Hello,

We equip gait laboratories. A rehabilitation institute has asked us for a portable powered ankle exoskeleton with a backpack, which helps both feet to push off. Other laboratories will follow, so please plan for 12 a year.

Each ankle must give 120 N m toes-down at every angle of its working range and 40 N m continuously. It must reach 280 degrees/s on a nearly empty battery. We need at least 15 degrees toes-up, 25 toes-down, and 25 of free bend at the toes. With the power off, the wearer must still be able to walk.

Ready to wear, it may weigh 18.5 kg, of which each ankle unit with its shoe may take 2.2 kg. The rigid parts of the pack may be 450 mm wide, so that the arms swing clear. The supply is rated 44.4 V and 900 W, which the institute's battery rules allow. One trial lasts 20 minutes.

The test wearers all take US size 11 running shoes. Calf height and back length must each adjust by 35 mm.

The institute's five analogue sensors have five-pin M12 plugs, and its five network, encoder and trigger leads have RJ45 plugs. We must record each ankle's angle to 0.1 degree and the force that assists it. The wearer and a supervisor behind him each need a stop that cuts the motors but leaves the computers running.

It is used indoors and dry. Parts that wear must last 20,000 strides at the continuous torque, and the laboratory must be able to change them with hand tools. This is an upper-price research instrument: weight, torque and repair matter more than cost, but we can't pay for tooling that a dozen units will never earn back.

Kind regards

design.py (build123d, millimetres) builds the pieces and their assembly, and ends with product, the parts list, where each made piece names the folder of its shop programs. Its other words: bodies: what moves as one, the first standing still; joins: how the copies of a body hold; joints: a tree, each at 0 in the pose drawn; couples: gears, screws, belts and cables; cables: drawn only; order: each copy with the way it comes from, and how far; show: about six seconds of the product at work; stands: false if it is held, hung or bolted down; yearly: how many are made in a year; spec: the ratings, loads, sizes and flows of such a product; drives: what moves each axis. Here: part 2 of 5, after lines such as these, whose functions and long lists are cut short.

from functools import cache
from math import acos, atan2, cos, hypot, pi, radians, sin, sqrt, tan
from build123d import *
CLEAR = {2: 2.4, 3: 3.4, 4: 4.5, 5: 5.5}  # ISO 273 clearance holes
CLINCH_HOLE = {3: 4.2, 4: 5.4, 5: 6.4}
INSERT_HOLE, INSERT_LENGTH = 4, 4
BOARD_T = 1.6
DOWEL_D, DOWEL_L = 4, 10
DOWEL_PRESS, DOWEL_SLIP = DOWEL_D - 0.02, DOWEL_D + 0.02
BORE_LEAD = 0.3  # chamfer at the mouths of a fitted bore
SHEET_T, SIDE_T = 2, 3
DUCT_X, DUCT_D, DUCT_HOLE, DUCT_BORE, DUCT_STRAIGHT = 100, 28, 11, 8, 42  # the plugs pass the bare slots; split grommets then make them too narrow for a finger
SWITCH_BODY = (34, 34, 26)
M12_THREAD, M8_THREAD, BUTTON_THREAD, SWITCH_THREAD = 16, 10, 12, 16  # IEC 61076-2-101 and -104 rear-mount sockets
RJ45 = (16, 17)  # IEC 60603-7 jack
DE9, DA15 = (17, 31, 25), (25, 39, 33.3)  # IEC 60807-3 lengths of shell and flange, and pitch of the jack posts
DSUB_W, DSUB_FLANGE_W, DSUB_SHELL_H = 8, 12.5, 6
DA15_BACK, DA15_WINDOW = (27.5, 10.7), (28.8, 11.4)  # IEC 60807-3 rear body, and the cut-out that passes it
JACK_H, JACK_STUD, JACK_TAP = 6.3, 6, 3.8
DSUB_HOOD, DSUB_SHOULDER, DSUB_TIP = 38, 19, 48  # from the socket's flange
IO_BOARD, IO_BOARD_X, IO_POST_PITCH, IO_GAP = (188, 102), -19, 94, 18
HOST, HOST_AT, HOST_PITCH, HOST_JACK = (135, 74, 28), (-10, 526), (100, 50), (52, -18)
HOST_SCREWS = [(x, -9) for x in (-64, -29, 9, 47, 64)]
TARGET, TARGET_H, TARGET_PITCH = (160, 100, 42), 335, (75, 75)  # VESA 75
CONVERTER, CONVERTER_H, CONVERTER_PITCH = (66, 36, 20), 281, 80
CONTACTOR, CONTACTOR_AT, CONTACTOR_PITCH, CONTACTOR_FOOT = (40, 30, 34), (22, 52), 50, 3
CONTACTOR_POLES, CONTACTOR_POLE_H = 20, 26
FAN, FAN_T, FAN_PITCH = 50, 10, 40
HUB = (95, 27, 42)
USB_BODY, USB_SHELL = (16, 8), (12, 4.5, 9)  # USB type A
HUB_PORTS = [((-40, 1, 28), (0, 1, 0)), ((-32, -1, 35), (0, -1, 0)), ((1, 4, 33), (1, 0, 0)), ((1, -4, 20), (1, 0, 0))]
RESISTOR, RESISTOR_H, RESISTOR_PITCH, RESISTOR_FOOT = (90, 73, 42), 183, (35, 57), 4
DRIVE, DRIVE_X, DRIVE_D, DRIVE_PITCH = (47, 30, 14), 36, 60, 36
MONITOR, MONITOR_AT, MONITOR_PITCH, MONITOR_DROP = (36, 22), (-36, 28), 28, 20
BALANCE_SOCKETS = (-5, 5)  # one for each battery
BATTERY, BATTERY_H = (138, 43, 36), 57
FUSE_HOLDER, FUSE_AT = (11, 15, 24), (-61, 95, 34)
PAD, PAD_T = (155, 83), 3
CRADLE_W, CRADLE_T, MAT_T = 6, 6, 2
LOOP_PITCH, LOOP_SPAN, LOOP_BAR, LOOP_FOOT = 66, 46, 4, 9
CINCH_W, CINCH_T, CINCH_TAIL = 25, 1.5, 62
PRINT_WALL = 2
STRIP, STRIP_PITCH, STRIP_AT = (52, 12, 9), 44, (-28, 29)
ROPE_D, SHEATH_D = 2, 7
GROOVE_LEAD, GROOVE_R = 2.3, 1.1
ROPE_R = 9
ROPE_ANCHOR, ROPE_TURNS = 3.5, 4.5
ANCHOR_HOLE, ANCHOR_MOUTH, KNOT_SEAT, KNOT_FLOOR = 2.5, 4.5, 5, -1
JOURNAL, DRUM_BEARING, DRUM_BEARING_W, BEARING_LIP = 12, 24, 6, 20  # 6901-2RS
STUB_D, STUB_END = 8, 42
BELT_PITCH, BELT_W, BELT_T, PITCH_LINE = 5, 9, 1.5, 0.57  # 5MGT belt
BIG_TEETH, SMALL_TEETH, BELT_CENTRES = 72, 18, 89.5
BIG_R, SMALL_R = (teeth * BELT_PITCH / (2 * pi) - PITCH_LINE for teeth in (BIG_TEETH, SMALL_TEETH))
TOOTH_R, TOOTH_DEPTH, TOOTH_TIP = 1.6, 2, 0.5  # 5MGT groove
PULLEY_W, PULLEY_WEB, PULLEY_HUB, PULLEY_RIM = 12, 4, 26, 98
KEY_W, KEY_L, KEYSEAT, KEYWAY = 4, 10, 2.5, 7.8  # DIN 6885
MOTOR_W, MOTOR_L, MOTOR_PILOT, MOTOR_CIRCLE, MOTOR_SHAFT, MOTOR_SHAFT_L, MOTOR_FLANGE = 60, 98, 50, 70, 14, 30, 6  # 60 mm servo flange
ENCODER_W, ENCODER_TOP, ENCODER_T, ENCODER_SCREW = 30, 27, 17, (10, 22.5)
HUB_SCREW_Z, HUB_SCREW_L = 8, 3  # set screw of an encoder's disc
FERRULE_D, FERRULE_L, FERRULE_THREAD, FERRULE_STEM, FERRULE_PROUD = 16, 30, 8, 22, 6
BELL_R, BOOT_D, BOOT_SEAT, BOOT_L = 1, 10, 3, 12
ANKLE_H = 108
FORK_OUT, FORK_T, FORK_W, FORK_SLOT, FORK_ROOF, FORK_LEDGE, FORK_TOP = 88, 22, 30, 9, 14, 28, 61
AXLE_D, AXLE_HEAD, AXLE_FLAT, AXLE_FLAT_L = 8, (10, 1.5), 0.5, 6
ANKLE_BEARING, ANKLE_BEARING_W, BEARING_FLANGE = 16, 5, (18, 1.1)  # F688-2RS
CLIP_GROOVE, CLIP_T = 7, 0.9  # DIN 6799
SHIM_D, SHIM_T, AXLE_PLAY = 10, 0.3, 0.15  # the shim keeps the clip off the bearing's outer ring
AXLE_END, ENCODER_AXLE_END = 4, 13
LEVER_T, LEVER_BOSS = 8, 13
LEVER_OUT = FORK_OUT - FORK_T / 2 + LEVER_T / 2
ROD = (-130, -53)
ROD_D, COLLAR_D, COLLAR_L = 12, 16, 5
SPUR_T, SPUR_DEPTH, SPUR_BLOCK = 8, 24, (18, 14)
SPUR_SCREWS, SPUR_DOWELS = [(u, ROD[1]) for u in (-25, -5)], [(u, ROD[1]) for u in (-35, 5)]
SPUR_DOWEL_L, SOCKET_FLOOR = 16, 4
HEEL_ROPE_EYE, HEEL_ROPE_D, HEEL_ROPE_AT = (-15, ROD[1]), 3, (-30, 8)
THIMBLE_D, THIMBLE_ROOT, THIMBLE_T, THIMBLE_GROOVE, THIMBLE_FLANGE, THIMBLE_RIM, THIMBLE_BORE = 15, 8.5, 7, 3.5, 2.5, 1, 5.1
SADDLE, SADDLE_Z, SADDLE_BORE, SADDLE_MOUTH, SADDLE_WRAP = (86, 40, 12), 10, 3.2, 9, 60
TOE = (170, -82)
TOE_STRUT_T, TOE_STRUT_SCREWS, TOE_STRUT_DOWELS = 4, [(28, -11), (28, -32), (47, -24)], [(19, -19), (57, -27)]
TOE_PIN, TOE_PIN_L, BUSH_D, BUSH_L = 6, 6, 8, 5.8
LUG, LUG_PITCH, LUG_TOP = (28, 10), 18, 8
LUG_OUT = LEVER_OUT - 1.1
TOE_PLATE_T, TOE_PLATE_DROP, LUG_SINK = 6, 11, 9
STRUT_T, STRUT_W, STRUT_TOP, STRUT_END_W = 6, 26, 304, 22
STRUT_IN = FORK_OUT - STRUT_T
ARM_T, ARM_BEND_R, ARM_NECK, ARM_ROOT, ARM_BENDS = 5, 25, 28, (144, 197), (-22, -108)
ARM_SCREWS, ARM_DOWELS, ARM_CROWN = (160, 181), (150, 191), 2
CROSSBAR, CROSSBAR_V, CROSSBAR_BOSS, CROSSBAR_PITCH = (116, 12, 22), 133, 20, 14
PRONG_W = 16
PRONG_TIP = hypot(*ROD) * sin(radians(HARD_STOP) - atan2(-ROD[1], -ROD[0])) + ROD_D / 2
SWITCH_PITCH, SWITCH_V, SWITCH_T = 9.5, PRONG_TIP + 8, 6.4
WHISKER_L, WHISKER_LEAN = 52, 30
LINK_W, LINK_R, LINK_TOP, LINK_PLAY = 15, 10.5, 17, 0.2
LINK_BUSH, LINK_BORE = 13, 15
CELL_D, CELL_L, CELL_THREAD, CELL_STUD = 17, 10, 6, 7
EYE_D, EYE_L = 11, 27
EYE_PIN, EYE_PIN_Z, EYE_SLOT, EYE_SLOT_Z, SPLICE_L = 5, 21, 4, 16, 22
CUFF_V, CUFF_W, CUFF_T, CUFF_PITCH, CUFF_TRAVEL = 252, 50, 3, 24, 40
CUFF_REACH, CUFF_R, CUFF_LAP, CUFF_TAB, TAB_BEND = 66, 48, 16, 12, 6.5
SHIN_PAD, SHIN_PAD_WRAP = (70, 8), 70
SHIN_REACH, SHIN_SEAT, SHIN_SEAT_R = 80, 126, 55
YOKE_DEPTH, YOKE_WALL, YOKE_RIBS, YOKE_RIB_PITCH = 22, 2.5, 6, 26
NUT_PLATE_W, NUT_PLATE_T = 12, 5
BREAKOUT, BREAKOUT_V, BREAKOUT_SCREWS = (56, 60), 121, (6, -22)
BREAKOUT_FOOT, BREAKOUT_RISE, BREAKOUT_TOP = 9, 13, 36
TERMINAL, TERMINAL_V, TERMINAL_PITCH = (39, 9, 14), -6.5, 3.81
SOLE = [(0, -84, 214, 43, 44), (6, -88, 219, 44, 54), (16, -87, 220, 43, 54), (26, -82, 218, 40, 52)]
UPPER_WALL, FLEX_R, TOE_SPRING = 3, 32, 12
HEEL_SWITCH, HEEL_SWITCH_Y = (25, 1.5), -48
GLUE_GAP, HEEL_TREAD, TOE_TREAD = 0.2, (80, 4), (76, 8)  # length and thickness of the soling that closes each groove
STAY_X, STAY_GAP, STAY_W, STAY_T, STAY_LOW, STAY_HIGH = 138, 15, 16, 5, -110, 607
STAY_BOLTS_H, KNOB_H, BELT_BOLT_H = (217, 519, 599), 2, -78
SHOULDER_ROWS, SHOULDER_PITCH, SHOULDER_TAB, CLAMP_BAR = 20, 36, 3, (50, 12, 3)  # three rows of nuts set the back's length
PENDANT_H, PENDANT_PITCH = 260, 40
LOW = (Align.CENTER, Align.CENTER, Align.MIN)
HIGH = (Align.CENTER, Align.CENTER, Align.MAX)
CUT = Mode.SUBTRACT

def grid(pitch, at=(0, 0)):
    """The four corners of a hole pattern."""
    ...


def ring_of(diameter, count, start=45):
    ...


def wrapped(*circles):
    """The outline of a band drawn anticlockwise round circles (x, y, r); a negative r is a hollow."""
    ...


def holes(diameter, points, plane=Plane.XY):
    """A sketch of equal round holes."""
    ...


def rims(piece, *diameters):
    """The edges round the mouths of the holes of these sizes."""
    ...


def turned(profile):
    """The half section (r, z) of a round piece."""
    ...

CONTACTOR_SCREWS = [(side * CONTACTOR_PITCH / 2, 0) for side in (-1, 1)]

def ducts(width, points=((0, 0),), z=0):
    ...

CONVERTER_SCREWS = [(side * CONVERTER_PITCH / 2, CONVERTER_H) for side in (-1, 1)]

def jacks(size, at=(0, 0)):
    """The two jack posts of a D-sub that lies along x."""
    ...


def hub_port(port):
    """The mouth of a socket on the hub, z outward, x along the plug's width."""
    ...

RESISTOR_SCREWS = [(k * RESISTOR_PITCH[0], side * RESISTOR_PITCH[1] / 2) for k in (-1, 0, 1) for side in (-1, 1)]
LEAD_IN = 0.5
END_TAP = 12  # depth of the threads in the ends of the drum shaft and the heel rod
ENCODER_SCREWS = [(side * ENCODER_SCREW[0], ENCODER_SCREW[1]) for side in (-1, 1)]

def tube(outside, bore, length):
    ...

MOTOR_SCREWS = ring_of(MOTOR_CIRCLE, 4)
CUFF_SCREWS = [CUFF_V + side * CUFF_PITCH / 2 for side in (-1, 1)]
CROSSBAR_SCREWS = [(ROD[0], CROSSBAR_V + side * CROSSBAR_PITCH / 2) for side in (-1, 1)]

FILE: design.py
SWITCH_SCREWS = [(ROD[0] + side * SWITCH_PITCH / 2, SWITCH_V) for side in (-1, 1)]
ARM_INSET = STRUT_IN - ARM_T - CROSSBAR[0] / 2


@cache
def make_right_arm():
    """Reaches back from a strut's inner face (z = 0) to the crossbar; its prong stops the heel rod. Dowels carry the shear at both ends."""
    slant = Vector(ARM_BENDS[1] - ARM_BENDS[0], 0, -ARM_INSET)
    slope = Plane((ARM_BENDS[0], 0, 0), x_dir=slant, z_dir=slant.cross(Vector(0, 1, 0)))
    near, far = 4, slant.length - 4
    high = CROSSBAR_V + CROSSBAR[2] / 2 + ARM_CROWN
    low = high - ARM_NECK
    with BuildPart() as arm:
        with BuildSketch(Plane.XZ.offset(-PRONG_TIP)) as plan:
            outer = [(STRUT_W / 2, 0), (ARM_BENDS[0], 0), (ARM_BENDS[1], -ARM_INSET), (ROD[0] - PRONG_W / 2, -ARM_INSET)]
            shift = ARM_T * tan(atan2(ARM_INSET, ARM_BENDS[0] - ARM_BENDS[1]) / 2)
            inner = [(u + shift * (0 < k < 3), w - ARM_T) for k, (u, w) in enumerate(outer)]
            Polygon(*outer, *reversed(inner), align=None)
            for points, radius in (((outer[1], inner[2]), ARM_BEND_R + ARM_T), ((inner[1], outer[2]), ARM_BEND_R)):
                fillet([plan.vertices().sort_by_distance((*point, 0))[0] for point in points], radius)
        extrude(amount=PRONG_TIP - ARM_ROOT[1])
        with BuildSketch(slope):
            Polygon((near, ARM_ROOT[1]), (far, high), (200, high), (200, ARM_ROOT[1]), align=None)
            Polygon((-100, 0), (far + 8, 0), (far + 8, low), (far, low), (near, ARM_ROOT[0]), (-100, ARM_ROOT[0]), align=None)
        extrude(amount=40, both=True, mode=CUT)
        with BuildSketch():
            with Locations((ROD[0] + PRONG_W / 2, low)):
                RectangleRounded(40, 100, 8, align=(Align.MIN, Align.MAX))
        extrude(amount=-STRUT_IN, mode=CUT)
        for diameter, points in ((5, [(0, v) for v in ARM_SCREWS]), (DOWEL_SLIP, [(0, v) for v in ARM_DOWELS]), (CLEAR[4], CROSSBAR_SCREWS),
                                 (DOWEL_PRESS, [(ROD[0], CROSSBAR_V)]), (2, SWITCH_SCREWS)):
            extrude(holes(diameter, points), amount=-STRUT_IN, mode=CUT)
    return arm.part


@cache
def make_left_arm():
    with BuildPart() as arm:
        add(make_right_arm())
        mirror(about=Plane.XY, mode=Mode.REPLACE)
    return arm.part


CROSSBAR_TAP, CROSSBAR_DOWEL = 10, 7
ROPE_CLEARANCE = (10, 10)  # diameter and depth
CROSSBAR_POCKET, CROSSBAR_POCKET_X = (32, 14, 10), 27


@cache
def make_crossbar():
    """x along it, z up; its pockets face the calf. The ferrule's mouth stands 4 mm into a counterbore, so the rope meets no thread at any angle."""
    with BuildPart() as bar:
        with BuildSketch() as plan:
            Rectangle(*CROSSBAR[:2])
            Circle(CROSSBAR_BOSS / 2)
            fillet([v for v in plan.vertices() if abs(v.X) < CROSSBAR_BOSS / 2 and abs(v.Y) > 1], 6)
        extrude(amount=CROSSBAR[2] / 2, both=True)
        Cylinder(FERRULE_THREAD / 2, CROSSBAR[2], mode=CUT)
        extrude(holes(ROPE_CLEARANCE[0], [(0, 0)], Plane.XY.offset(-CROSSBAR[2] / 2)), amount=ROPE_CLEARANCE[1], mode=CUT)
        with BuildSketch(Plane.XZ.offset(-CROSSBAR[1] / 2)):
            with Locations((-CROSSBAR_POCKET_X, 0), (CROSSBAR_POCKET_X, 0)):
                RectangleRounded(*CROSSBAR_POCKET[:2], 3.5)
        extrude(amount=CROSSBAR_POCKET[2], mode=CUT)
        for side in (-1, 1):
            ends = [(0, end * CROSSBAR_PITCH / 2) for end in (-1, 1)]
            extrude(holes(4, ends, Plane.YZ.offset(side * CROSSBAR[0] / 2)), amount=-side * CROSSBAR_TAP, mode=CUT)
            extrude(holes(3.3, ends, Plane.YZ.offset(side * CROSSBAR[0] / 2)), amount=-side * (CROSSBAR_TAP + 2), mode=CUT)
            extrude(holes(DOWEL_SLIP, [(0, 0)], Plane.YZ.offset(side * CROSSBAR[0] / 2)), amount=-side * CROSSBAR_DOWEL, mode=CUT)
    return bar.part


def band(thickness, start, heading, *stretches):
    """A band seen on edge; a stretch of its middle line is a length, or a radius and an angle."""
    with BuildSketch() as section:
        with BuildLine():
            here, way = Vector(start), Vector(heading)
            for stretch in stretches:
                edge = JernArc(here, way, *stretch) if isinstance(stretch, tuple) else Line(here, here + way * stretch)
                here, way = edge @ 1, edge % 1
        trace(line_width=thickness)
    return section.sketch


def strap(*line):
    """Webbing with z along the shank and the holes of the cuff's screws."""
    with BuildPart() as webbing:
        extrude(band(CUFF_T, *line), amount=CUFF_W / 2, both=True)
        extrude(holes(CLEAR[4], [(0, v - CUFF_V) for v in CUFF_SCREWS], Plane.XZ), amount=2 * FORK_OUT, both=True, mode=CUT)
    return webbing.part


CUFF_BEND, CUFF_SIDE, SHIN_SIDE = CUFF_R + CUFF_T / 2, CUFF_LAP + CUFF_REACH - CUFF_R, CUFF_LAP + SHIN_REACH - CUFF_R
SHIN_W = FORK_OUT + 1.5 * CUFF_T
SHIN_FRONT = 2 * (SHIN_W - CUFF_BEND)


@cache
def make_calf_strap():
    return strap((-CUFF_LAP, SHIN_W - CUFF_T), (1, 0), CUFF_SIDE, (CUFF_BEND, -90), SHIN_FRONT - 2 * CUFF_T, (CUFF_BEND, -90), CUFF_SIDE)


@cache
def make_shin_strap():
    """From the outer strut round the yoke, faced with loop tape."""
    return strap((-CUFF_LAP, SHIN_W), (1, 0), SHIN_SIDE, (CUFF_BEND, -90), SHIN_FRONT)


@cache
def make_shin_flap():
    """From the inner strut, where its tail stands out, over the shin strap: 160 mm of hook tape close the cuff."""
    return strap((-CUFF_LAP - TAB_BEND, -SHIN_W - TAB_BEND - CUFF_TAB), (0, 1), CUFF_TAB, (TAB_BEND, -90), SHIN_SIDE + CUFF_T, (CUFF_BEND, 90), SHIN_FRONT, (CUFF_BEND + CUFF_T, 80))


@cache
def make_shin_yoke():
    """As wide as the frame, it carries the shin's 476 N out to both sides: the webbing pulls each strut straight forward, and not inward."""
    inside = FORK_OUT + CUFF_T
    with BuildPart() as yoke:
        with BuildSketch() as plan:
            RectangleRounded(2 * SHIN_REACH, 2 * inside, CUFF_R)
            RectangleRounded(2 * (SHIN_REACH - YOKE_DEPTH), SHIN_SEAT, SHIN_SEAT_R, mode=CUT)
            with Locations((SHIN_REACH - CUFF_R, 0)):
                Rectangle(CUFF_R, 2 * inside, align=(Align.MIN, Align.CENTER), mode=Mode.INTERSECT)
            fillet(plan.vertices().group_by(Axis.X)[0], 3)
        extrude(amount=CUFF_W / 2, both=True)
        for side in (-1, 1):  # pockets from both faces leave ribs and a web in the middle
            with BuildSketch(Plane.XY.offset(side * PRINT_WALL / 2)):
                add(plan.sketch)
                offset(amount=-YOKE_WALL, kind=Kind.INTERSECTION)
                with GridLocations(0, YOKE_RIB_PITCH, 1, YOKE_RIBS):
                    Rectangle(2 * SHIN_REACH, PRINT_WALL, mode=CUT)
            extrude(amount=CUFF_W, dir=(0, 0, side), mode=CUT)
    return yoke.part


@cache
def make_shin_pad():
    """Lines the yoke's seat."""
    bend, flat, wrap = SHIN_SEAT_R - SHIN_PAD[1] / 2, SHIN_SEAT - 2 * SHIN_SEAT_R, radians(SHIN_PAD_WRAP)
    start = (SHIN_REACH - YOKE_DEPTH - SHIN_SEAT_R + bend * cos(wrap), flat / 2 + bend * sin(wrap))
    with BuildPart() as pad:
        extrude(band(SHIN_PAD[1], start, (sin(wrap), -cos(wrap)), (bend, -SHIN_PAD_WRAP), flat, (bend, -SHIN_PAD_WRAP)), amount=SHIN_PAD[0] / 2, both=True)
    return pad.part


@cache
def make_nut_plate():
    """Two threads in one plate: smooth toward the leg, and no spanner is needed."""
    with BuildPart() as plate:
        with BuildSketch():
            SlotCenterToCenter(CUFF_PITCH, NUT_PLATE_W, rotation=90)
        extrude(amount=NUT_PLATE_T)
        extrude(holes(4, [(0, side * CUFF_PITCH / 2) for side in (-1, 1)]), amount=NUT_PLATE_T, mode=CUT)
    return plate.part


def encoder_outline(grow=0):
    corner = ENCODER_W / 2 - 3
    return wrapped((0, 0, ENCODER_W / 2 + grow), (corner, ENCODER_TOP - 3, 3 + grow), (-corner, ENCODER_TOP - 3, 3 + grow))


@cache
def make_encoder_cover():
    with BuildPart() as cover:
        extrude(encoder_outline(0.4 + PRINT_WALL), amount=ENCODER_T + PRINT_WALL - 0.3, dir=(0, 0, -1))
        chamfer(cover.edges().group_by(Axis.Z)[-1], 1)
        with Locations((0, 0, -PRINT_WALL)):
            add(extrude(encoder_outline(0.4), amount=-ENCODER_T, mode=Mode.PRIVATE), mode=CUT)
        with Locations((0, ENCODER_TOP, -PRINT_WALL - 3)):  # notch for the plug
            Box(16, 10, ENCODER_T, align=HIGH, mode=CUT)
        extrude(holes(CLEAR[3], ENCODER_SCREWS), amount=-PRINT_WALL, mode=CUT)
    return cover.part


BREAKOUT_POSTS = [(0, v) for v in BREAKOUT_SCREWS]
BOARD_FACE = BREAKOUT_RISE + BOARD_T
LID_SEAT = 21  # under the heads of the box's two screws


@cache
def make_breakout_base():
    with BuildPart() as base:
        with BuildSketch():
            with Locations((0, sum(BREAKOUT_SCREWS) / 2)):
                SlotCenterToCenter(BREAKOUT_SCREWS[0] - BREAKOUT_SCREWS[1], 14, rotation=90)
        extrude(amount=BREAKOUT_FOOT)
        with BuildSketch(Plane.XY.offset(BREAKOUT_FOOT - PRINT_WALL + 1)):
            RectangleRounded(*BREAKOUT, 3)
        extrude(amount=PRINT_WALL)
        extrude(holes(7, BREAKOUT_POSTS), amount=BREAKOUT_RISE)
        extrude(holes(CLEAR[3], BREAKOUT_POSTS), amount=BREAKOUT_RISE, mode=CUT)
    return base.part


@cache
def make_breakout_lid():
    """Open for the D-sub above and for a terminal block on each edge, so it fits either leg."""
    rim = BREAKOUT_FOOT + 1.3
    with BuildPart() as lid:
        with BuildSketch(Plane.XY.offset(rim)):
            RectangleRounded(*BREAKOUT, 3)
        extrude(amount=BREAKOUT_TOP - rim)
        chamfer(lid.edges().group_by(Axis.Z)[-1], 1)
        with BuildSketch():
            RectangleRounded(BREAKOUT[0] - 2 * PRINT_WALL, BREAKOUT[1] - 2 * PRINT_WALL, 1)
        extrude(amount=BREAKOUT_TOP - PRINT_WALL, mode=CUT)
        with Locations((0, TERMINAL_V)):
            Box(2 * BREAKOUT[0], TERMINAL[0] + 1, BOARD_FACE + TERMINAL[2] + 0.5, align=LOW, mode=CUT)
        with Locations((0, BREAKOUT[1] / 2)):
            Box(DA15[1] + 2, 10, BOARD_FACE + DSUB_FLANGE_W + 2.5, align=LOW, mode=CUT)
        extrude(holes(7, BREAKOUT_POSTS, Plane.XY.offset(BOARD_FACE)), amount=BREAKOUT_TOP - BOARD_FACE - 1)
        extrude(holes(9.5, BREAKOUT_POSTS, Plane.XY.offset(LID_SEAT - PRINT_WALL)), amount=BREAKOUT_TOP - LID_SEAT)
        extrude(holes(6.2, BREAKOUT_POSTS, Plane.XY.offset(LID_SEAT)), amount=BREAKOUT_TOP, mode=CUT)
        extrude(holes(CLEAR[3], BREAKOUT_POSTS), amount=BREAKOUT_TOP, mode=CUT)
    return lid.part


# ================================================================ foot frame
@cache
def make_lever():
    """Two dowels carry the moment of the heel spur and two that of the toe strut; the screws only clamp."""
    with BuildPart() as lever:
        with BuildSketch():
            add(wrapped((0, 0, LEVER_BOSS), (-25, -12, -10), (*SPUR_DOWELS[0], 9), (*SPUR_DOWELS[1], 9), (*TOE_STRUT_DOWELS[1], 6)))
            add(wrapped((-1, -22, 4.5), (-12, -36, 4.5), (0, -36, 4.5), (10, -29, 4.5)), mode=CUT)
        extrude(amount=LEVER_T)
        for diameter, points in ((AXLE_D, [(0, 0)]), (5, SPUR_SCREWS + [HEEL_ROPE_EYE]), (4, TOE_STRUT_SCREWS), (DOWEL_PRESS, SPUR_DOWELS + TOE_STRUT_DOWELS)):
            extrude(holes(diameter, points), amount=LEVER_T, mode=CUT)
        chamfer(rims(lever, AXLE_D, DOWEL_PRESS), BORE_LEAD)
        extrude(holes(4, [(0, LEVER_T / 2)], Plane.YZ), amount=-LEVER_BOSS - 2, mode=CUT)  # set screw on the axle's flat
    return lever.part


def axle_profile(end):
    """z = 0 is the fork's outer face; the head bears on the inner bearing, the clip on the outer."""
    r, head, clip = AXLE_D / 2, -FORK_T - BEARING_FLANGE[1], BEARING_FLANGE[1] + SHIM_T
    return [(0, head - AXLE_HEAD[1]), (AXLE_HEAD[0] / 2, head - AXLE_HEAD[1]), (AXLE_HEAD[0] / 2, head), (r, head), (r, clip), (CLIP_GROOVE / 2, clip),
            (CLIP_GROOVE / 2, clip + CLIP_T + AXLE_PLAY), (r, clip + CLIP_T + AXLE_PLAY), (r, end - LEAD_IN), (r - LEAD_IN, end), (0, end)]


def axle(end):
    with BuildPart() as pin:
        revolve(turned(axle_profile(end)), Axis.Z)
        with Locations((AXLE_FLAT - AXLE_D / 2, 0, -FORK_T / 2)):
            Box(2, AXLE_D, AXLE_FLAT_L, align=(Align.MAX, Align.CENTER, Align.CENTER), mode=CUT)
    return pin.part


@cache
def make_inner_axle():
    return axle(AXLE_END)


@cache
def make_encoder_axle():
    return axle(ENCODER_AXLE_END)


@cache
def make_heel_spur():
    """z = 0 lies on the lever; the heel rod stands in a socket of the block at its end. The rod's lift and the heel rope's inward pull bend it to 80 MPa."""
    side, corner = SPUR_BLOCK[0], 4
    end = [(ROD[0] - side / 2 + corner, ROD[1] + up * (side / 2 - corner), corner) for up in (1, -1)]
    deepest = (*SPUR_DOWELS[0], SPUR_DEPTH / 2)
    with BuildPart() as spur:
        with BuildSketch(Plane.XY.offset(SPUR_T)):
            add(wrapped(*end, deepest, (*SPUR_DOWELS[1], side / 2), deepest))
        extrude(amount=-SPUR_BLOCK[1])
        with Locations((ROD[0] + side / 2, ROD[1])):
            Box(-2 * ROD[0], 2 * SPUR_DEPTH, SPUR_BLOCK[1], align=(Align.MIN, Align.CENTER, Align.MAX), mode=CUT)
        extrude(holes(ROD_D, [ROD], Plane.XY.offset(SPUR_T - SOCKET_FLOOR)), amount=-SPUR_BLOCK[1], mode=CUT)
        for diameter, points in ((CLEAR[5], SPUR_SCREWS + [ROD]), (DOWEL_SLIP, SPUR_DOWELS)):
            extrude(holes(diameter, points), amount=SPUR_T, mode=CUT)
        chamfer([edge for edge in rims(spur, ROD_D, DOWEL_SLIP) if edge.center().Z <= 0], BORE_LEAD)
    return spur.part


THIMBLE_WAIST = THIMBLE_T - THIMBLE_FLANGE - THIMBLE_GROOVE / 2


@cache
def make_rope_thimble():
    """Screwed to the lever's inner face (z = 0); the heel rope's spliced eye lies in its round groove, and leans on the flange's rounded rim."""
    with BuildPart() as thimble:
        add(tube(THIMBLE_D, THIMBLE_BORE, THIMBLE_T))
        with BuildSketch(Plane.XZ):
            with Locations((THIMBLE_ROOT / 2 + THIMBLE_D / 2, THIMBLE_WAIST)):
                SlotOverall(THIMBLE_D, THIMBLE_GROOVE)
        revolve(axis=Axis.Z, mode=CUT)
        fillet([edge for edge in rims(thimble, THIMBLE_D) if edge.center().Z > THIMBLE_WAIST], THIMBLE_RIM)
    return thimble.part


ROD_END = LEVER_OUT + SPUR_T - SOCKET_FLOOR
ROD_JOURNAL, JOURNAL_END = LINK_BUSH - 0.05, LINK_W / 2 + LINK_PLAY
ROD_R = (ROD_D - 0.02) / 2
ROD_HALF = [(ROD_JOURNAL / 2, JOURNAL_END), (ROD_R, JOURNAL_END), (ROD_R, ROD_END - LEAD_IN), (ROD_R - LEAD_IN, ROD_END), (0, ROD_END)]


@cache
def make_heel_rod():
    """Toughened steel, bent to 260 MPa at each full push-off; the collars stop on the shoulders of the link's journal."""
    with BuildPart() as rod:
        revolve(turned([(r, -z) for r, z in reversed(ROD_HALF)] + ROD_HALF), Axis.Z)
        for side in (-1, 1):
            extrude(holes(5, [(0, 0)], Plane.XY.offset(side * ROD_END)), amount=-side * END_TAP, mode=CUT)
            extrude(holes(4.2, [(0, 0)], Plane.XY.offset(side * ROD_END)), amount=-side * (END_TAP + 3), mode=CUT)
    return rod.part


@cache
def make_rod_collar():
    return tube(COLLAR_D, ROD_D + 0.05, COLLAR_L)


@cache
def make_rope_link():
    """Swings on the heel rod in a polymer bush, so the load cell stays in line with the rope."""
    with BuildPart() as link:
        extrude(wrapped((0, 0, LINK_R), (LINK_R - 2, LINK_TOP - 2, 2), (2 - LINK_R, LINK_TOP - 2, 2)), amount=LINK_W / 2, both=True)
        Cylinder(LINK_BORE / 2, LINK_W, mode=CUT)
        chamfer(rims(link, LINK_BORE), BORE_LEAD)
        extrude(holes(CELL_THREAD, [(0, 0)], Plane.XZ), amount=-LINK_TOP, mode=CUT)
    return link.part


EYE_PROFILE = [(0, 0), (EYE_D / 2, 0), (EYE_D / 2, EYE_L - 1.5), (EYE_D / 2 - 1.5, EYE_L), (0, EYE_L)]
EYE_TAP = CELL_STUD + 2


@cache
def make_rope_eye():
    """A clevis for the rope's spliced eye; with its pin drawn, rope and sheath come off the leg."""
    with BuildPart() as eye:
        revolve(turned(EYE_PROFILE), Axis.Z)
        Cylinder(CELL_THREAD / 2, EYE_TAP, align=LOW, mode=CUT)
        Cylinder(2.5, EYE_TAP + 3, align=LOW, mode=CUT)
        with BuildSketch(Plane.XZ):
            with Locations((0, EYE_L)):
                SlotCenterToCenter(2 * (EYE_L - EYE_SLOT_Z), EYE_SLOT, rotation=90)
        extrude(amount=EYE_D, both=True, mode=CUT)
        extrude(holes(EYE_PIN, [(0, EYE_PIN_Z)], Plane.YZ), amount=EYE_D, both=True, mode=CUT)
    return eye.part


@cache
def make_toe_strut():
    with BuildPart() as strut:
        extrude(wrapped((*TOE_STRUT_SCREWS[0], 7), (*TOE_STRUT_DOWELS[0], 6), (*TOE_STRUT_SCREWS[1], 7), (*TOE, 9), (54, -15, 8)), amount=TOE_STRUT_T)
        for diameter, points in ((CLEAR[4], TOE_STRUT_SCREWS), (DOWEL_SLIP, TOE_STRUT_DOWELS), (BUSH_D, [TOE])):
            extrude(holes(diameter, points), amount=TOE_STRUT_T, mode=CUT)
        chamfer(rims(strut, BUSH_D, DOWEL_SLIP), BORE_LEAD)
    return strut.part


LUG_SCREWS = grid((2 * LUG_OUT - LUG[1], LUG_PITCH))
LUG_TAP = 8
TOE_PLATE_W = LUG[0] + 2


@cache
def make_toe_plate():
    with BuildPart() as plate:
        with BuildSketch():
            RectangleRounded(2 * LUG_OUT + 2, TOE_PLATE_W, 3)
        extrude(amount=TOE_PLATE_T)
        with Locations(Plane.XY.rotated((180, 0, 0))):  # flush heads, toward the floor
            with Locations(*LUG_SCREWS):
                CounterSinkHole(CLEAR[4] / 2, LUG_SINK / 2, TOE_PLATE_T, 90)
    return plate.part

@cache
def make_toe_lug():
    """z = 0 is its outer face, on the toe's axis."""
    foot = [(side * LUG_PITCH / 2, -LUG[1] / 2) for side in (-1, 1)]
    with BuildPart() as lug:
        with BuildSketch() as outline:
            with Locations((0, -TOE_PLATE_DROP)):
                Rectangle(LUG[0], TOE_PLATE_DROP + LUG_TOP, align=(Align.CENTER, Align.MIN))
            fillet(outline.vertices().group_by(Axis.Y)[-1], 9)
        extrude(amount=-LUG[1])
        Cylinder(2.5, LUG[1], align=HIGH, mode=CUT)
        extrude(holes(4, foot, Plane.XZ.offset(TOE_PLATE_DROP)), amount=-LUG_TAP, mode=CUT)
        extrude(holes(3.3, foot, Plane.XZ.offset(TOE_PLATE_DROP)), amount=-LUG_TAP - 2.5, mode=CUT)
    return lug.part


@cache
def make_heel_saddle():
    """Bonded across the sole, it spreads the heel rope's lift over the foam, 0.24 MPa at full torque; the rope runs low in it and turns up under the thick lips of its flared mouths."""
    end, bore, low = SADDLE[0] / 2, SADDLE_BORE / 2, HEEL_ROPE_AT[1] - SADDLE_Z
    throat, rim = end - SADDLE_MOUTH * sin(radians(SADDLE_WRAP)), bore + SADDLE_MOUTH * (1 - cos(radians(SADDLE_WRAP)))
    with BuildPart() as saddle:
        Box(*SADDLE)
        fillet(saddle.edges().filter_by(Axis.Z), 6)
        with BuildSketch(Plane.XY.offset(low)):
            with BuildLine():
                Polyline((-end, rim), (-end, 0), (end, 0), (end, rim))
                RadiusArc((end, rim), (throat, bore), SADDLE_MOUTH)
                Line((throat, bore), (-throat, bore))
                RadiusArc((-throat, bore), (-end, rim), SADDLE_MOUTH)
            make_face()
        revolve(axis=Axis((0, 0, low), (1, 0, 0)), mode=CUT)
    return saddle.part


def tread(size, width):
    """Soling sheet that closes a groove in the sole; z = 0 is its bonded face."""
    with BuildPart() as piece:
        with BuildSketch():
            RectangleRounded(size[0], width, 3)
        extrude(amount=-size[1])
    return piece.part


@cache
def make_heel_tread():
    return tread(HEEL_TREAD, SADDLE[1])


@cache
def make_toe_tread():
    return tread(TOE_TREAD, TOE_PLATE_W)


# ================================================================ harness frame
@cache
def make_stay():
    """Carries the pack's weight down into a pocket of the hip belt; y is the height in the pack."""
    with BuildPart() as stay:
        with BuildSketch():
            with Locations((0, (STAY_LOW + STAY_HIGH) / 2)):
                RectangleRounded(STAY_W, STAY_HIGH - STAY_LOW, 5)
        extrude(amount=STAY_T)
        extrude(holes(CLEAR[5], [(0, h) for h in (KNOB_H, *STAY_BOLTS_H)]), amount=STAY_T, mode=CUT)
        extrude(holes(5, [(0, BELT_BOLT_H)]), amount=STAY_T, mode=CUT)
    return stay.part


CLAMP_HOLES = [(end * SHOULDER_PITCH / 2, 0) for end in (-1, 1)]


@cache
def make_clamp_bar():
    """Squeezes a shoulder strap's tab against the back plate over its whole width."""
    with BuildPart() as bar:
        with BuildSketch():
            RectangleRounded(*CLAMP_BAR[:2], 4)
        extrude(amount=CLAMP_BAR[2])
        extrude(holes(CLEAR[5], CLAMP_HOLES), amount=CLAMP_BAR[2], mode=CUT)
    return bar.part


# ================================================================ standard parts
CAP_HEAD = {2: (3.8, 2, 1.5), 3: (5.5, 3, 2.5), 4: (7, 4, 3), 5: (8.5, 5, 4)}  # diameter, height, key
BUTTON_HEAD = {3: (5.7, 1.65, 2), 4: (7.6, 2.2, 2.5), 5: (9.5, 2.75, 3)}
CLINCH_BODY = {3: (6.3, 1.5), 4: (7.9, 2), 5: (8.7, 2)}


def hexagon(flats, z=0):
    with BuildSketch(Plane.XY.offset(z)) as sketch:
        RegularPolygon(flats / 2, 6, major_radius=False)
    return sketch.sketch


@cache
def make_cap_screw(d, length):
    head, high, key = CAP_HEAD[d]
    with BuildPart() as screw:
        Cylinder(head / 2, high, align=LOW)
        Cylinder(d / 2, length, align=HIGH)
        extrude(hexagon(key, high), amount=-0.55 * high, mode=CUT)
    return screw.part


@cache
def make_button_screw(d, length):
    head, high, key = BUTTON_HEAD[d]
    with BuildPart() as screw:
        with BuildSketch(Plane.XZ):
            with BuildLine():
                Polyline((0.2 * head, high), (0, high), (0, -length), (d / 2, -length), (d / 2, 0), (head / 2, 0), (head / 2, 0.15 * high))
                RadiusArc((head / 2, 0.15 * high), (0.2 * head, high), -0.6 * head)
            make_face()
        revolve(axis=Axis.Z)
        extrude(hexagon(key, high), amount=-0.6 * high, mode=CUT)
    return screw.part


@cache
def make_countersunk_screw(d, length):
    head = 1.12 * d
    with BuildPart() as screw:
        revolve(turned([(0, -length), (d / 2, -length), (d / 2, d / 2 - head), (head, 0), (0, 0)]), Axis.Z)
        extrude(hexagon(BUTTON_HEAD[d][2]), amount=-0.44 * d, mode=CUT)
    return screw.part


@cache
def make_tapping_screw(d, length):
    with BuildPart() as screw:
        revolve(turned([(0, -length), (0.3, -length), (d / 2, 2.3 - length), (d / 2, 0), (2.75, 0), (2.75, 1.4), (1.8, 2.4), (0, 2.4)]), Axis.Z)
    return screw.part


@cache
def make_set_screw(d, length):
    with BuildPart() as screw:
        Cylinder(d / 2, length, align=HIGH)
        extrude(hexagon(d / 2), amount=-0.4 * length, mode=CUT)
    return screw.part


@cache
def make_nut(d, flats, high):
    """Also a hexagon spacer."""
    with BuildPart() as nut:
        extrude(hexagon(flats), amount=high)
        Cylinder(d / 2, high, align=LOW, mode=CUT)
    return nut.part


@cache
def make_lock_nut():
    with BuildPart() as nut:
        extrude(hexagon(8), amount=4.7)
        Cylinder(3.75, 6.2, align=LOW)
        Cylinder(2.5, 6.2, align=LOW, mode=CUT)
    return nut.part


@cache
def make_clinch_nut(d):
    with BuildPart() as nut:
        Cylinder(CLINCH_BODY[d][0] / 2, CLINCH_BODY[d][1], align=LOW)
        Cylinder(CLINCH_HOLE[d] / 2, 0.9, align=HIGH)
        Cylinder(d / 2, 10, mode=CUT)
    return nut.part


@cache
def make_sleeve(outside, bore, length):
    """Washers, spacers, press-in standoffs and plain bearing rings."""
    return tube(outside, bore, length)


@cache
def make_inner_ring():
    """Of a 6901 bearing. Its corners clear the turning tool's radius at the shaft's shoulders."""
    with BuildPart() as ring:
        add(tube(15.8, JOURNAL, DRUM_BEARING_W))
        chamfer(ring.edges().filter_by(GeomType.CIRCLE).group_by(SortBy.RADIUS)[0], BORE_LEAD)
    return ring.part


@cache
def make_insert():
    with BuildPart() as insert:
        Cylinder(INSERT_HOLE / 2, INSERT_LENGTH, align=HIGH)
        Cylinder(1.5, INSERT_LENGTH, align=HIGH, mode=CUT)
    return insert.part


@cache
def make_dowel(length=DOWEL_L):
    with BuildPart() as dowel:
        Cylinder(DOWEL_D / 2, length, align=LOW)
        chamfer(dowel.edges().filter_by(GeomType.CIRCLE), 0.4)
    return dowel.part


@cache
def make_key():
    with BuildPart() as key:
        with BuildSketch():
            SlotOverall(KEY_L, KEY_W)
        extrude(amount=KEY_W)
    return key.part


@cache
def make_clip(groove, outside, thickness):
    with BuildPart() as clip:
        with BuildSketch():
            Circle(outside / 2)
            Circle(groove / 2, mode=CUT)
            Polygon((0, -0.41 * groove), (outside / 2, -0.47 * groove), (outside / 2, 0.47 * groove), (0, 0.41 * groove), align=None, mode=CUT)
        extrude(amount=thickness)
    return clip.part


PIN_CLIP = (4, 9, 0.7)  # DIN 6799


@cache
def make_clevis_pin():
    """z = 0 is the underside of its head."""
    r, groove, clip = EYE_PIN / 2 - 0.02, PIN_CLIP[0] / 2, -EYE_D - 0.1
    with BuildPart() as pin:
        revolve(turned([(0, -14), (r - 0.5, -14), (r, -13.5), (r, clip - 0.75), (groove, clip - 0.75), (groove, clip), (r, clip), (r, 0), (4, 0), (4, 1), (0, 1)]), Axis.Z)
    return pin.part


@cache
def make_flanged_sleeve(outside, bore, length, flange, flange_t):
    """A flanged bearing's outer ring or a flanged bush; the flange stands on z = 0."""
    with BuildPart() as ring:
        Cylinder(flange / 2, flange_t, align=LOW)
        Cylinder(outside / 2, length - flange_t, align=HIGH)
        Cylinder(bore / 2, 2 * length, mode=CUT)
    return ring.part


@cache
def make_toe_pin():
    with BuildPart() as pin:
        revolve(turned([(0, -8), (2.5, -8), (2.5, 0), (TOE_PIN / 2 - 0.02, 0), (TOE_PIN / 2 - 0.02, TOE_PIN_L), (5, TOE_PIN_L), (5, TOE_PIN_L + 3.5), (0, TOE_PIN_L + 3.5)]), Axis.Z)
        extrude(hexagon(3, TOE_PIN_L + 3.5), amount=-2.4, mode=CUT)
    return pin.part


@cache
def make_grommet(hole, bore, sheet):
    r, lip = hole / 2, hole / 2 + 1 + hole / 32
    with BuildPart() as grommet:
        revolve(turned([(bore / 2, -2), (lip, -2), (lip, 0), (r, 0), (r, sheet), (lip, sheet), (lip, sheet + 2), (bore / 2, sheet + 2)]), Axis.Z)
    return grommet.part


@cache
def make_oval_grommet():
    with BuildPart() as grommet:
        extrude(ducts(DUCT_HOLE), amount=SHEET_T)
        for z in (-2, SHEET_T):
            extrude(ducts(DUCT_HOLE + 4, z=z), amount=2)
        extrude(ducts(DUCT_BORE), amount=SHEET_T + 2, both=True, mode=CUT)
    return grommet.part


@cache
def make_sheath_boot():
    """Keeps the sheath from kinking at the ferrule's mouth, z = 0."""
    bore, seat = SHEATH_D / 2, BOOT_D / 2 - 0.03
    with BuildPart() as boot:
        revolve(turned([(bore, -BOOT_SEAT), (seat, -BOOT_SEAT), (seat, 2), (bore + 0.8, BOOT_L), (bore, BOOT_L)]), Axis.Z)
    return boot.part


@cache
def make_frame_knob():
    with BuildPart() as knob:
        with Locations((0, 0, 8)):
            Sphere(9.5)
        split(bisect_by=Plane.XY, keep=Keep.TOP)
        Cylinder(2.5, 14, align=LOW, mode=CUT)
    return knob.part


# ================================================================ bought drive parts
@cache
def make_motor_case():
    with BuildPart() as motor:
        with BuildSketch() as outline:
            Rectangle(MOTOR_W, MOTOR_W)
            chamfer(outline.vertices(), 2)
        extrude(amount=-MOTOR_L)
        with BuildSketch(Plane.XY.offset(-MOTOR_FLANGE)):
            with Locations(*grid((MOTOR_W, MOTOR_W))):
                RectangleRounded(21, 21, 5)
        extrude(amount=-MOTOR_L, mode=CUT)
        Cylinder(MOTOR_PILOT / 2, 3, align=LOW)
        with Locations(*[(x, -MOTOR_W / 2, 16 - MOTOR_L) for x in (-10, 10)]):  # sockets for power and feedback
            Box(14, 20, 18)
        extrude(holes(CLEAR[5], MOTOR_SCREWS), amount=-MOTOR_FLANGE, mode=CUT)
        Cylinder(MOTOR_SHAFT / 2 + 0.05, 30, mode=CUT)
        with Locations((0, 0, -12)):
            Cylinder(15.5, 55, align=HIGH, mode=CUT)
    return motor.part


@cache
def make_motor_rotor():
    with BuildPart() as rotor:
        with Locations((0, 0, MOTOR_SHAFT_L)):
            Cylinder(MOTOR_SHAFT / 2, MOTOR_SHAFT_L + 15, align=HIGH)
        with Locations((0, 0, -12.1)):
            Cylinder(15, 54.8, align=HIGH)
        with BuildSketch(Plane.YZ):  # 5 mm key
            with Locations((0, MOTOR_SHAFT_L - 10)):
                SlotOverall(16, 5, rotation=90)
        extrude(amount=9)
    return rotor.part


SMALL_HUB = 7


@cache
def make_motor_pulley():
    """z = 0 is the face of its toothed width nearest the motor."""
    with BuildPart() as pulley:
        with BuildSketch():
            Circle(SMALL_R)
            with PolarLocations(SMALL_R - TOOTH_DEPTH + TOOTH_R, SMALL_TEETH):
                Circle(TOOTH_R, mode=CUT)
        extrude(amount=PULLEY_W)
        with Locations((0, 0, -1), (0, 0, PULLEY_W)):
            Cylinder(SMALL_R + 2.5, 1, align=LOW)
        Cylinder(12, SMALL_HUB, align=HIGH)
        Cylinder(MOTOR_SHAFT / 2, 40, mode=CUT)
        Box(9.3, 5, 40, align=(Align.MIN, Align.CENTER, Align.CENTER), mode=CUT)
        extrude(holes(4, [(0, -4)], Plane.YZ), amount=-13, mode=CUT)
    return pulley.part


@cache
def make_belt():  # its teeth are left out
    with BuildPart() as belt:
        with BuildSketch():
            add(wrapped((0, 0, BIG_R + BELT_T), (0, BELT_CENTRES, SMALL_R + BELT_T)))
            add(wrapped((0, 0, BIG_R), (0, BELT_CENTRES, SMALL_R)), mode=CUT)
        extrude(amount=BELT_W / 2, both=True)
    return belt.part


@cache
def make_rope_coil():
    """The turns of rope that lie on the drum, and its knot."""
    with BuildPart() as coil:
        with BuildLine() as path:
            turns = Helix(GROOVE_LEAD, ROPE_TURNS * GROOVE_LEAD, ROPE_R + 0.05, center=(0, 0, ROPE_ANCHOR))
        with BuildSketch(Plane(turns @ 0, z_dir=turns % 0)):
            Circle(ROPE_D / 2)
        sweep(path=path.line, is_frenet=True)
        with Locations(Plane((KNOT_FLOOR, 0, ROPE_ANCHOR), z_dir=(1, 0, 0))):
            Cylinder(ROPE_D / 2 - 0.1, ROPE_R - KNOT_FLOOR + 0.6, align=LOW)
            Cylinder(KNOT_SEAT / 2 - 0.1, 5, align=HIGH)
    return coil.part


@cache
def make_rope_splice():
    """The spliced eye at the rope's lower end, round the clevis pin; it is drawn flat."""
    with BuildPart() as splice:
        with BuildSketch(Plane.YZ):
            add(wrapped((0, 0, EYE_PIN / 2 + ROPE_D), (0, SPLICE_L, 0.7 * ROPE_D)))
            add(wrapped((0, 0, EYE_PIN / 2), (0, SPLICE_L - 8, 0.4)), mode=CUT)
        extrude(amount=ROPE_D / 2, both=True)
    return splice.part


@cache
def make_encoder_case():
    with BuildPart() as case:
        extrude(encoder_outline(), amount=ENCODER_T)
        with Locations((0, ENCODER_TOP, 4)):  # latched plug
            Box(14, 14, 8, align=LOW)
        Cylinder(10, 2.6, align=LOW, mode=CUT)
        Cylinder(5, 14.5, align=LOW, mode=CUT)
        with Locations((0, 0, 4.9)):
            Cylinder(12.6, 7.2, align=LOW, mode=CUT)
        extrude(holes(3.2, ENCODER_SCREWS), amount=ENCODER_T, mode=CUT)
        extrude(holes(CLEAR[3], [(0, HUB_SCREW_Z)], Plane.XZ), amount=ENCODER_W, mode=CUT)  # for the set screw's key
        for side in (-1, 1):  # sunk screws of the case
            extrude(holes(3, [(-4, 4), (ENCODER_TOP - 5, 4)], Plane.YZ.offset(side * ENCODER_W / 2)), amount=-side * 1.5, mode=CUT)
    return case.part


@cache
def make_encoder_disc():
    bore, hub = STUB_D / 2 + 0.015, STUB_D / 2 + HUB_SCREW_L
    with BuildPart() as disc:
        revolve(turned([(bore, 5), (hub, 5), (hub, 11), (12.5, 11), (12.5, 12), (bore, 12)]), Axis.Z)
        extrude(holes(3, [(0, HUB_SCREW_Z)], Plane.XZ), amount=ENCODER_W, mode=CUT)
    return disc.part


@cache
def make_load_cell():
    with BuildPart() as cell:
        Cylinder(CELL_D / 2, CELL_L, align=LOW)
        chamfer(cell.edges().filter_by(GeomType.CIRCLE), 1)
        with Locations((0, 0, CELL_L / 2)):
            Cylinder(CELL_THREAD / 2, CELL_L + 2 * CELL_STUD)
            with Locations(Rot(0, 90, 0)):
                Cylinder(2, CELL_D / 2 + 4, align=LOW)
    return cell.part


@cache
def make_limit_switch():
    """Its coil-spring lever hangs in the heel rod's way: the rod meets it at 32 degrees, opens the switch at 36, and bends it aside from there on."""
    with BuildPart() as switch:
        with Locations((0, 2.5)):
            Box(20, 10, SWITCH_T, align=LOW)
        with Locations(Pos(8, -2.5, SWITCH_T / 2) * Rot(0, 0, -WHISKER_LEAN) * Rot(90, 0, 0)):
            Cylinder(1, WHISKER_L, align=LOW)
            Cylinder(1.6, 5)
        with Locations((-8, 10, SWITCH_T / 2), (8, 10, SWITCH_T / 2)):
            Box(3, 6, 3.5)
        extrude(holes(2.35, [(side * SWITCH_PITCH / 2, 0) for side in (-1, 1)]), amount=SWITCH_T, mode=CUT)
    return switch.part


# ================================================================ bought electrics
def cased_unit(size, screws=(), thread=4, depth=8):
    """A finned box with tapped holes in its underside."""
    with BuildPart() as unit:
        Box(*size, align=LOW)
        fillet(unit.edges().filter_by(Axis.Z), 3)
        with Locations((0, 0, size[2])):
            with GridLocations(6, 0, int(size[0] / 6) - 2, 1):
                Box(3, size[1] - 12, size[2] / 8, align=HIGH, mode=CUT)
        if screws:
            extrude(holes(thread, screws), amount=depth, mode=CUT)
    return unit.part


@cache
def make_host():
    with BuildPart() as host:
        add(cased_unit(HOST, grid(HOST_PITCH)))
        extrude(holes(12, [HOST_JACK], Plane.XY.offset(HOST[2])), amount=-6)
        extrude(holes(5.5, [HOST_JACK], Plane.XY.offset(HOST[2])), amount=-9, mode=CUT)
        extrude(holes(4, HOST_SCREWS, Plane.XY.offset(HOST[2] + 1)), amount=-5)
    return host.part


@cache
def make_barrel_plug():
    with BuildPart() as plug:
        revolve(turned([(0, -9), (2.75, -9), (2.75, 0), (5.5, 0), (5.5, 16), (3, 22), (0, 22)]), Axis.Z)
    return plug.part


@cache
def make_target():
    return cased_unit(TARGET, grid(TARGET_PITCH))


@cache
def make_drive():
    return cased_unit(DRIVE, [(side * DRIVE_PITCH / 2, 0) for side in (-1, 1)], 3, 6)


@cache
def make_converter():
    with BuildPart() as converter:
        add(cased_unit(CONVERTER))
        Box(CONVERTER_PITCH + 12, 14, 2, align=LOW)
        extrude(holes(CLEAR[4], [(x, 0) for x, _ in CONVERTER_SCREWS]), amount=2, mode=CUT)
    return converter.part


@cache
def make_contactor():
    """Its two main terminals face -y."""
    with BuildPart() as contactor:
        Box(*CONTACTOR, align=LOW)
        fillet(contactor.edges().filter_by(Axis.Z), 4)
        with BuildSketch():
            SlotCenterToCenter(CONTACTOR_PITCH, 11)
        extrude(amount=CONTACTOR_FOOT)
        extrude(holes(8, [(side * CONTACTOR_POLES / 2, CONTACTOR_POLE_H) for side in (-1, 1)], Plane.XZ), amount=CONTACTOR[1] / 2 + 4)
        extrude(holes(CLEAR[4], CONTACTOR_SCREWS), amount=CONTACTOR_FOOT, mode=CUT)
    return contactor.part


@cache
def make_fuse_holder():
    with BuildPart() as holder:
        Box(*FUSE_HOLDER)
        fillet(holder.edges().filter_by(Axis.Z), 3)
    return holder.part


@cache
def make_fan():
    with BuildPart() as fan:
        with BuildSketch():
            RectangleRounded(FAN, FAN, 4)
            Circle(FAN / 2 - 1.5, mode=CUT)
            Circle(11)
            with PolarLocations(FAN / 4 + 4, 7):
                Rectangle(FAN / 2 - 9, 1.5, rotation=15)
        extrude(amount=FAN_T)
        extrude(holes(CLEAR[3], grid((FAN_PITCH, FAN_PITCH))), amount=FAN_T, mode=CUT)
    return fan.part


@cache
def make_hub():
    with BuildPart() as hub:
        Box(*HUB, align=LOW)
        with Locations(*[hub_port(port) for port in HUB_PORTS]):  # the sockets' springs grip the plugs
            Box(USB_SHELL[0], USB_SHELL[1] - 0.04, USB_SHELL[2], align=HIGH, mode=CUT)
    return hub.part


@cache
def make_usb_plug(length):
    with BuildPart() as plug:
        Box(*USB_BODY, length, align=LOW)
        fillet(plug.edges().filter_by(Axis.Z), 1.5)
        Box(*USB_SHELL, align=HIGH)
        Cylinder(2.8, length + 6, align=LOW)
    return plug.part


@cache
def make_resistor():
    """Aluminium-housed, with a stud at each end."""
    with BuildPart() as resistor:
        Box(*RESISTOR[:2], RESISTOR_FOOT, align=LOW)
        Box(RESISTOR[0], 46, RESISTOR[2], align=LOW)
        with Locations((0, 0, RESISTOR[2])):
            with GridLocations(0, 6, 1, 7):
                Box(RESISTOR[0], 3, 4, align=HIGH, mode=CUT)
        with Locations((0, -23, 24), (0, 23, 24)):
            with Locations(*[(0, 0, 6 * k) for k in range(-2, 3)]):
                Box(RESISTOR[0], 8, 3, mode=CUT)
        with Locations(Pos(0, 0, 20) * Rot(0, 90, 0)):
            Cylinder(6, RESISTOR[0] + 16)
            Cylinder(3, RESISTOR[0] + 44)
        extrude(holes(CLEAR[4], RESISTOR_SCREWS), amount=RESISTOR_FOOT, mode=CUT)
    return resistor.part


@cache
def make_battery():
    with BuildPart() as battery:
        Box(*BATTERY, align=LOW)
        fillet(battery.edges().filter_by(Axis.X), 3)
    return battery.part


@cache
def make_footman_loop():
    with BuildPart() as loop:
        feet = [(side * LOOP_SPAN / 2, 0) for side in (-1, 1)]
        extrude(holes(LOOP_FOOT, feet), amount=3)
        with Locations(*[(side * (LOOP_SPAN / 2 - 5.8), 0) for side in (-1, 1)]):
            Box(3.6, LOOP_BAR, 6, align=LOW)
        with Locations(Pos(0, 0, CINCH_T + LOOP_BAR / 2) * Rot(0, 90, 0)):
            Cylinder(LOOP_BAR / 2 - 0.05, LOOP_SPAN - 10)
        extrude(holes(CLEAR[4], feet), amount=3, mode=CUT)
    return loop.part


@cache
def make_cinch_strap():
    """Passes behind both loops and round the two batteries; x is the height, y the depth from the bay plate."""
    front, corner = PAD_T + MAT_T + 2 * BATTERY[2], BATTERY[1] / 2 - 3
    path = [(-LOOP_PITCH / 2, CINCH_T + LOOP_BAR / 2, LOOP_BAR / 2), (LOOP_PITCH / 2, CINCH_T + LOOP_BAR / 2, LOOP_BAR / 2), (corner, front - 3, 3), (-corner, front - 3, 3)]
    with BuildPart() as strap:
        with BuildSketch():
            add(wrapped(*[(x, y, r + CINCH_T) for x, y, r in path]))
            add(wrapped(*path), mode=CUT)
            with Locations((0, front)):
                Rectangle(CINCH_TAIL, CINCH_T, align=Align.MIN)
        extrude(amount=CINCH_W / 2, both=True)
    return strap.part


@cache
def make_cell_monitor():
    with BuildPart() as monitor:
        Box(*MONITOR, BOARD_T, align=LOW)
        with Locations(*[(0, y) for y in BALANCE_SOCKETS]):
            Box(16, 6, 9, align=LOW)
        extrude(holes(3.2, [(side * MONITOR_PITCH / 2, 0) for side in (-1, 1)]), amount=BOARD_T, mode=CUT)
    return monitor.part


@cache
def make_power_plug(poles, pitch, length):
    """A mated pair of bullet connectors, z along the wires."""
    with BuildPart() as plug:
        with GridLocations(pitch, 0, poles, 1):
            Box(pitch - 1, 0.8 * pitch, length)
        fillet(plug.edges().filter_by(Axis.Z), 0.2 * pitch)
        Box(poles * pitch, 0.8 * pitch, 0.5 * length)
    return plug.part


@cache
def make_round_socket(thread, bore):
    """Rear-mount; z = 0 is the panel's outer face."""
    with BuildPart() as socket:
        with Locations((0, 0, -SHEET_T)):
            Cylinder(thread / 2 + 1.5, IO_GAP, align=HIGH)
            Cylinder(thread / 2, SHEET_T + 9, align=LOW)
        with Locations((0, 0, -1)):
            Cylinder(bore / 2, 10, align=LOW, mode=CUT)
    return socket.part


@cache
def make_socket_insert():
    with BuildPart() as insert:
        with Locations((0, 0, -1)):
            Cylinder(6, 9.5, align=LOW)
        extrude(holes(1.2, ring_of(5, 4) + [(0, 0)]), amount=10, mode=CUT)
    return insert.part


@cache
def make_round_plug(thread, angled=False):
    """An M12 or M8 plug; z = 0 is the face of the socket's panel."""
    r = thread / 2 + 1.5
    with BuildPart() as plug:
        Cylinder(thread / 2, 10, align=LOW)
        with Locations((0, 0, 9)):
            Cylinder(r, 13, align=LOW)
            Cylinder(r - 1, 30 if angled else 36, align=LOW)
        if angled:
            with Locations(Pos(0, 0, 32) * Rot(-90, 0, 0)):
                Cylinder(r - 2, 22, align=LOW)
    return plug.part


@cache
def make_stop_button():
    with BuildPart() as button:
        add(make_round_socket(BUTTON_THREAD, 8))
        with Locations((0, 0, -1)):
            Cylinder(5, 14, align=LOW)
        fillet(button.edges().group_by(Axis.Z)[-1], 1.5)
    return button.part


@cache
def make_network_socket():
    with BuildPart() as jack:
        with Locations((0, 0, 3)):
            Box(*RJ45, IO_GAP + SHEET_T + 3, align=HIGH)
            Box(11.9, 7, 14, align=HIGH, mode=CUT)
            with Locations((0, -4.5)):
                Box(6, 4, 14, align=HIGH, mode=CUT)
    return jack.part


@cache
def make_main_switch():
    with BuildPart() as switch:
        with Locations((0, 0, -SHEET_T)):
            Box(*SWITCH_BODY, align=HIGH)
            Cylinder(SWITCH_THREAD / 2, SHEET_T + 4, align=LOW)
        Cylinder(3.05, 20, mode=CUT)
    return switch.part


@cache
def make_switch_knob():
    with BuildPart() as knob:
        with Locations((0, 0, 4)):
            Cylinder(3, 14, align=HIGH)
            Cylinder(13, 6, align=LOW)
        with Locations(Pos(0, 0, 10) * Rot(0, 0, 50)):
            Box(28, 7, 10, align=LOW)
        fillet(knob.edges().group_by(Axis.Z)[-1], 1.5)
    return knob.part


def dsub_shell(size, z=0, grip=0):
    """The D-shaped shell, x along it."""
    with BuildSketch(Plane.XY.offset(z)) as shell:
        Trapezoid(size[0] - grip, DSUB_W - grip, 80)
        fillet(shell.vertices(), 2)
    return shell.sketch


@cache
def make_dsub_socket(size, depth):
    """A board socket with a thread for each jack post; z = 0 is the face of its flange."""
    with BuildPart() as socket:
        Box(size[1], DSUB_FLANGE_W, depth, align=HIGH)
        extrude(dsub_shell(size), amount=DSUB_SHELL_H)
        extrude(holes(3, jacks(size)), amount=-JACK_STUD - 1, mode=CUT)
    return socket.part


@cache
def make_junction_socket():
    """Front-mount, held by its two jack posts; z = 0 is the face of its flange."""
    with BuildPart() as socket:
        Box(DA15[1], DSUB_FLANGE_W, 1, align=HIGH)
        with BuildSketch():
            RectangleRounded(*DA15_BACK, 2.5)
        extrude(amount=-5)
        Box(DA15[0] - 3, DSUB_W - 3, 10, align=HIGH)
        extrude(dsub_shell(DA15), amount=DSUB_SHELL_H)
        extrude(holes(3.1, jacks(DA15)), amount=-1, mode=CUT)
    return socket.part


@cache
def make_jack_post(high):
    with BuildPart() as post:
        extrude(hexagon(5), amount=high)
        Cylinder(1.5, JACK_STUD, align=HIGH)
        extrude(holes(3, [(0, 0)], Plane.XY.offset(high)), amount=-JACK_TAP, mode=CUT)
    return post.part


THUMBSCREW_L = DSUB_SHOULDER - JACK_H + JACK_TAP - 0.6


@cache
def make_thumbscrew():
    with BuildPart() as screw:
        Cylinder(2.5, 15, align=LOW)
        chamfer(screw.edges().group_by(Axis.Z)[-1], 0.5)
        Cylinder(1.5, THUMBSCREW_L, align=HIGH)
    return screw.part


@cache
def make_dsub_plug(size):
    """Its hood seats on the jack posts; z = 0 is the flange of its socket."""
    half = [(size[1] / 2, JACK_H), (size[1] / 2, DSUB_SHOULDER), (size[2] / 2 - 3, DSUB_SHOULDER), (size[2] / 2 - 3, DSUB_SHOULDER + 10), (6, DSUB_HOOD)]
    with BuildPart() as plug:
        with BuildSketch(Plane.XZ) as outline:
            Polygon(*half, *[(-x, z) for x, z in reversed(half)], align=None)
            fillet(outline.vertices().group_by(Axis.Y)[-2], 4)
        extrude(amount=7.5, both=True)
        with Locations((0, 0, JACK_H)):
            Cylinder(5, DSUB_TIP - JACK_H, align=LOW)
        extrude(dsub_shell(size, JACK_H, grip=-1), amount=0.5 - JACK_H)
        extrude(dsub_shell(size, grip=0.04), amount=JACK_H, mode=CUT)
        extrude(holes(3.2, jacks(size)), amount=DSUB_SHOULDER, mode=CUT)
    return plug.part


@cache
def make_terminal():
    """Ten ways at 3.81 mm; the wires enter from +x."""
    with BuildPart() as block:
        Box(TERMINAL[1], TERMINAL[0], TERMINAL[2], align=LOW)
        ways = [(TERMINAL_PITCH * (k - 4.5), 5) for k in range(10)]
        extrude(holes(2.6, ways, Plane.YZ.offset(TERMINAL[1] / 2)), amount=-4, mode=CUT)
        extrude(holes(2.6, [(0, y) for y, _ in ways], Plane.XY.offset(TERMINAL[2])), amount=-3, mode=CUT)
    return block.part


@cache
def make_terminal_strip():
    with BuildPart() as block:
        Box(*STRIP[:2], 3, align=LOW)
        Box(STRIP_PITCH - 8, *STRIP[1:], align=LOW)
        extrude(holes(2.6, [(5 * k, 0) for k in range(-3, 4)], Plane.XY.offset(STRIP[2])), amount=-3, mode=CUT)
        extrude(holes(3.2, [(end * STRIP_PITCH / 2, 0) for end in (-1, 1)]), amount=3, mode=CUT)
    return block.part


PENDANT_SCREWS = [(0, side * PENDANT_PITCH / 2) for side in (-1, 1)]


@cache
def make_pendant():
    with BuildPart() as pendant:
        Box(36, 60, 24, align=LOW)
        fillet(pendant.edges().filter_by(Axis.Z), 6)
        revolve(turned([(0, 24), (7, 24), (7, 30), (14, 30), (14, 34), (9, 37), (0, 37)]), Axis.Z)
        extrude(holes(3, PENDANT_SCREWS), amount=8, mode=CUT)
    return pendant.part


@cache
def make_cable_tie(bore, length, tail=0):
    with BuildPart() as tie:
        add(tube(bore + 3, bore, length))
        if tail:
            with Locations((0, bore / 2 + 0.5, length / 2)):
                Box(1.5, tail, length - 4, align=(Align.CENTER, Align.MIN, Align.CENTER))
    return tie.part


@cache
def make_lead_clip():
    """Self-adhesive; the leads pass along x."""
    with BuildPart() as clip:
        Box(8, 8, 4, align=LOW)
        fillet(clip.edges().filter_by(Axis.X).group_by(Axis.Z)[-1], 2)
        with Locations((0, 0, 1)):
            Box(8, 4, 2, align=LOW, mode=CUT)
    return clip.part


# ================================================================ bought shoe
def last(row, inset=0):
    """The right shoe's outline at one height."""
    z, heel, toe, narrow, wide = row
    heel, toe, narrow, wide = heel + inset, toe - inset, narrow - inset, wide - inset
    along = lambda share: heel + share * (toe - heel)
    waist = (narrow + wide) / 2
    outer = [(0.68 * narrow, along(0.04)), (narrow, along(0.17)), (0.94 * waist, along(0.42)), (wide, along(0.7)), (0.6 * wide, along(0.93))]
    inner = [(-0.74 * wide, along(0.93)), (-wide, along(0.72)), (-0.82 * waist, along(0.42)), (-narrow, along(0.17)), (-0.68 * narrow, along(0.04))]
    with BuildSketch(Plane.XY.offset(z)) as outline:
        with BuildLine():
            Spline((0, heel), *outer, (-0.1 * wide, toe), *inner, periodic=True)
        make_face()
    return outline.sketch


TOE_AXIS_Z = ANKLE_H + TOE[1]


@cache
def sole():
    """Two straight grooves, open to the floor, take toe plate and heel saddle: a 12 mm cutter routs them across the bought shoe, which stands sole up on a last."""
    grooves = [(TOE[0], TOE_AXIS_Z - TOE_PLATE_DROP, TOE_PLATE_W), (HEEL_ROPE_AT[0], SADDLE_Z + SADDLE[2] / 2, SADDLE[1])]
    with BuildPart() as part:
        loft([last(row) for row in SOLE])
        with BuildSketch(Plane.YZ):
            with BuildLine():
                spring = TangentArc((TOE[0], -0.2), (SOLE[2][2] + 2, TOE_SPRING), tangent=(1, 0))
                Polyline(spring @ 1, (SOLE[2][2] + 2, -1), (TOE[0], -1), spring @ 0)
            make_face()
            for y, deep, wide in grooves:
                with Locations((y, deep)):
                    Rectangle(wide + 2 * GLUE_GAP, deep + 1, align=(Align.CENTER, Align.MAX))
        extrude(amount=80, both=True, mode=CUT)
        with Locations((0, HEEL_SWITCH_Y, SOLE[-1][0])):  # the heel switch beds into the foam
            Cylinder(HEEL_SWITCH[0] / 2 + 0.5, HEEL_SWITCH[1], align=HIGH, mode=CUT)
    return part.part
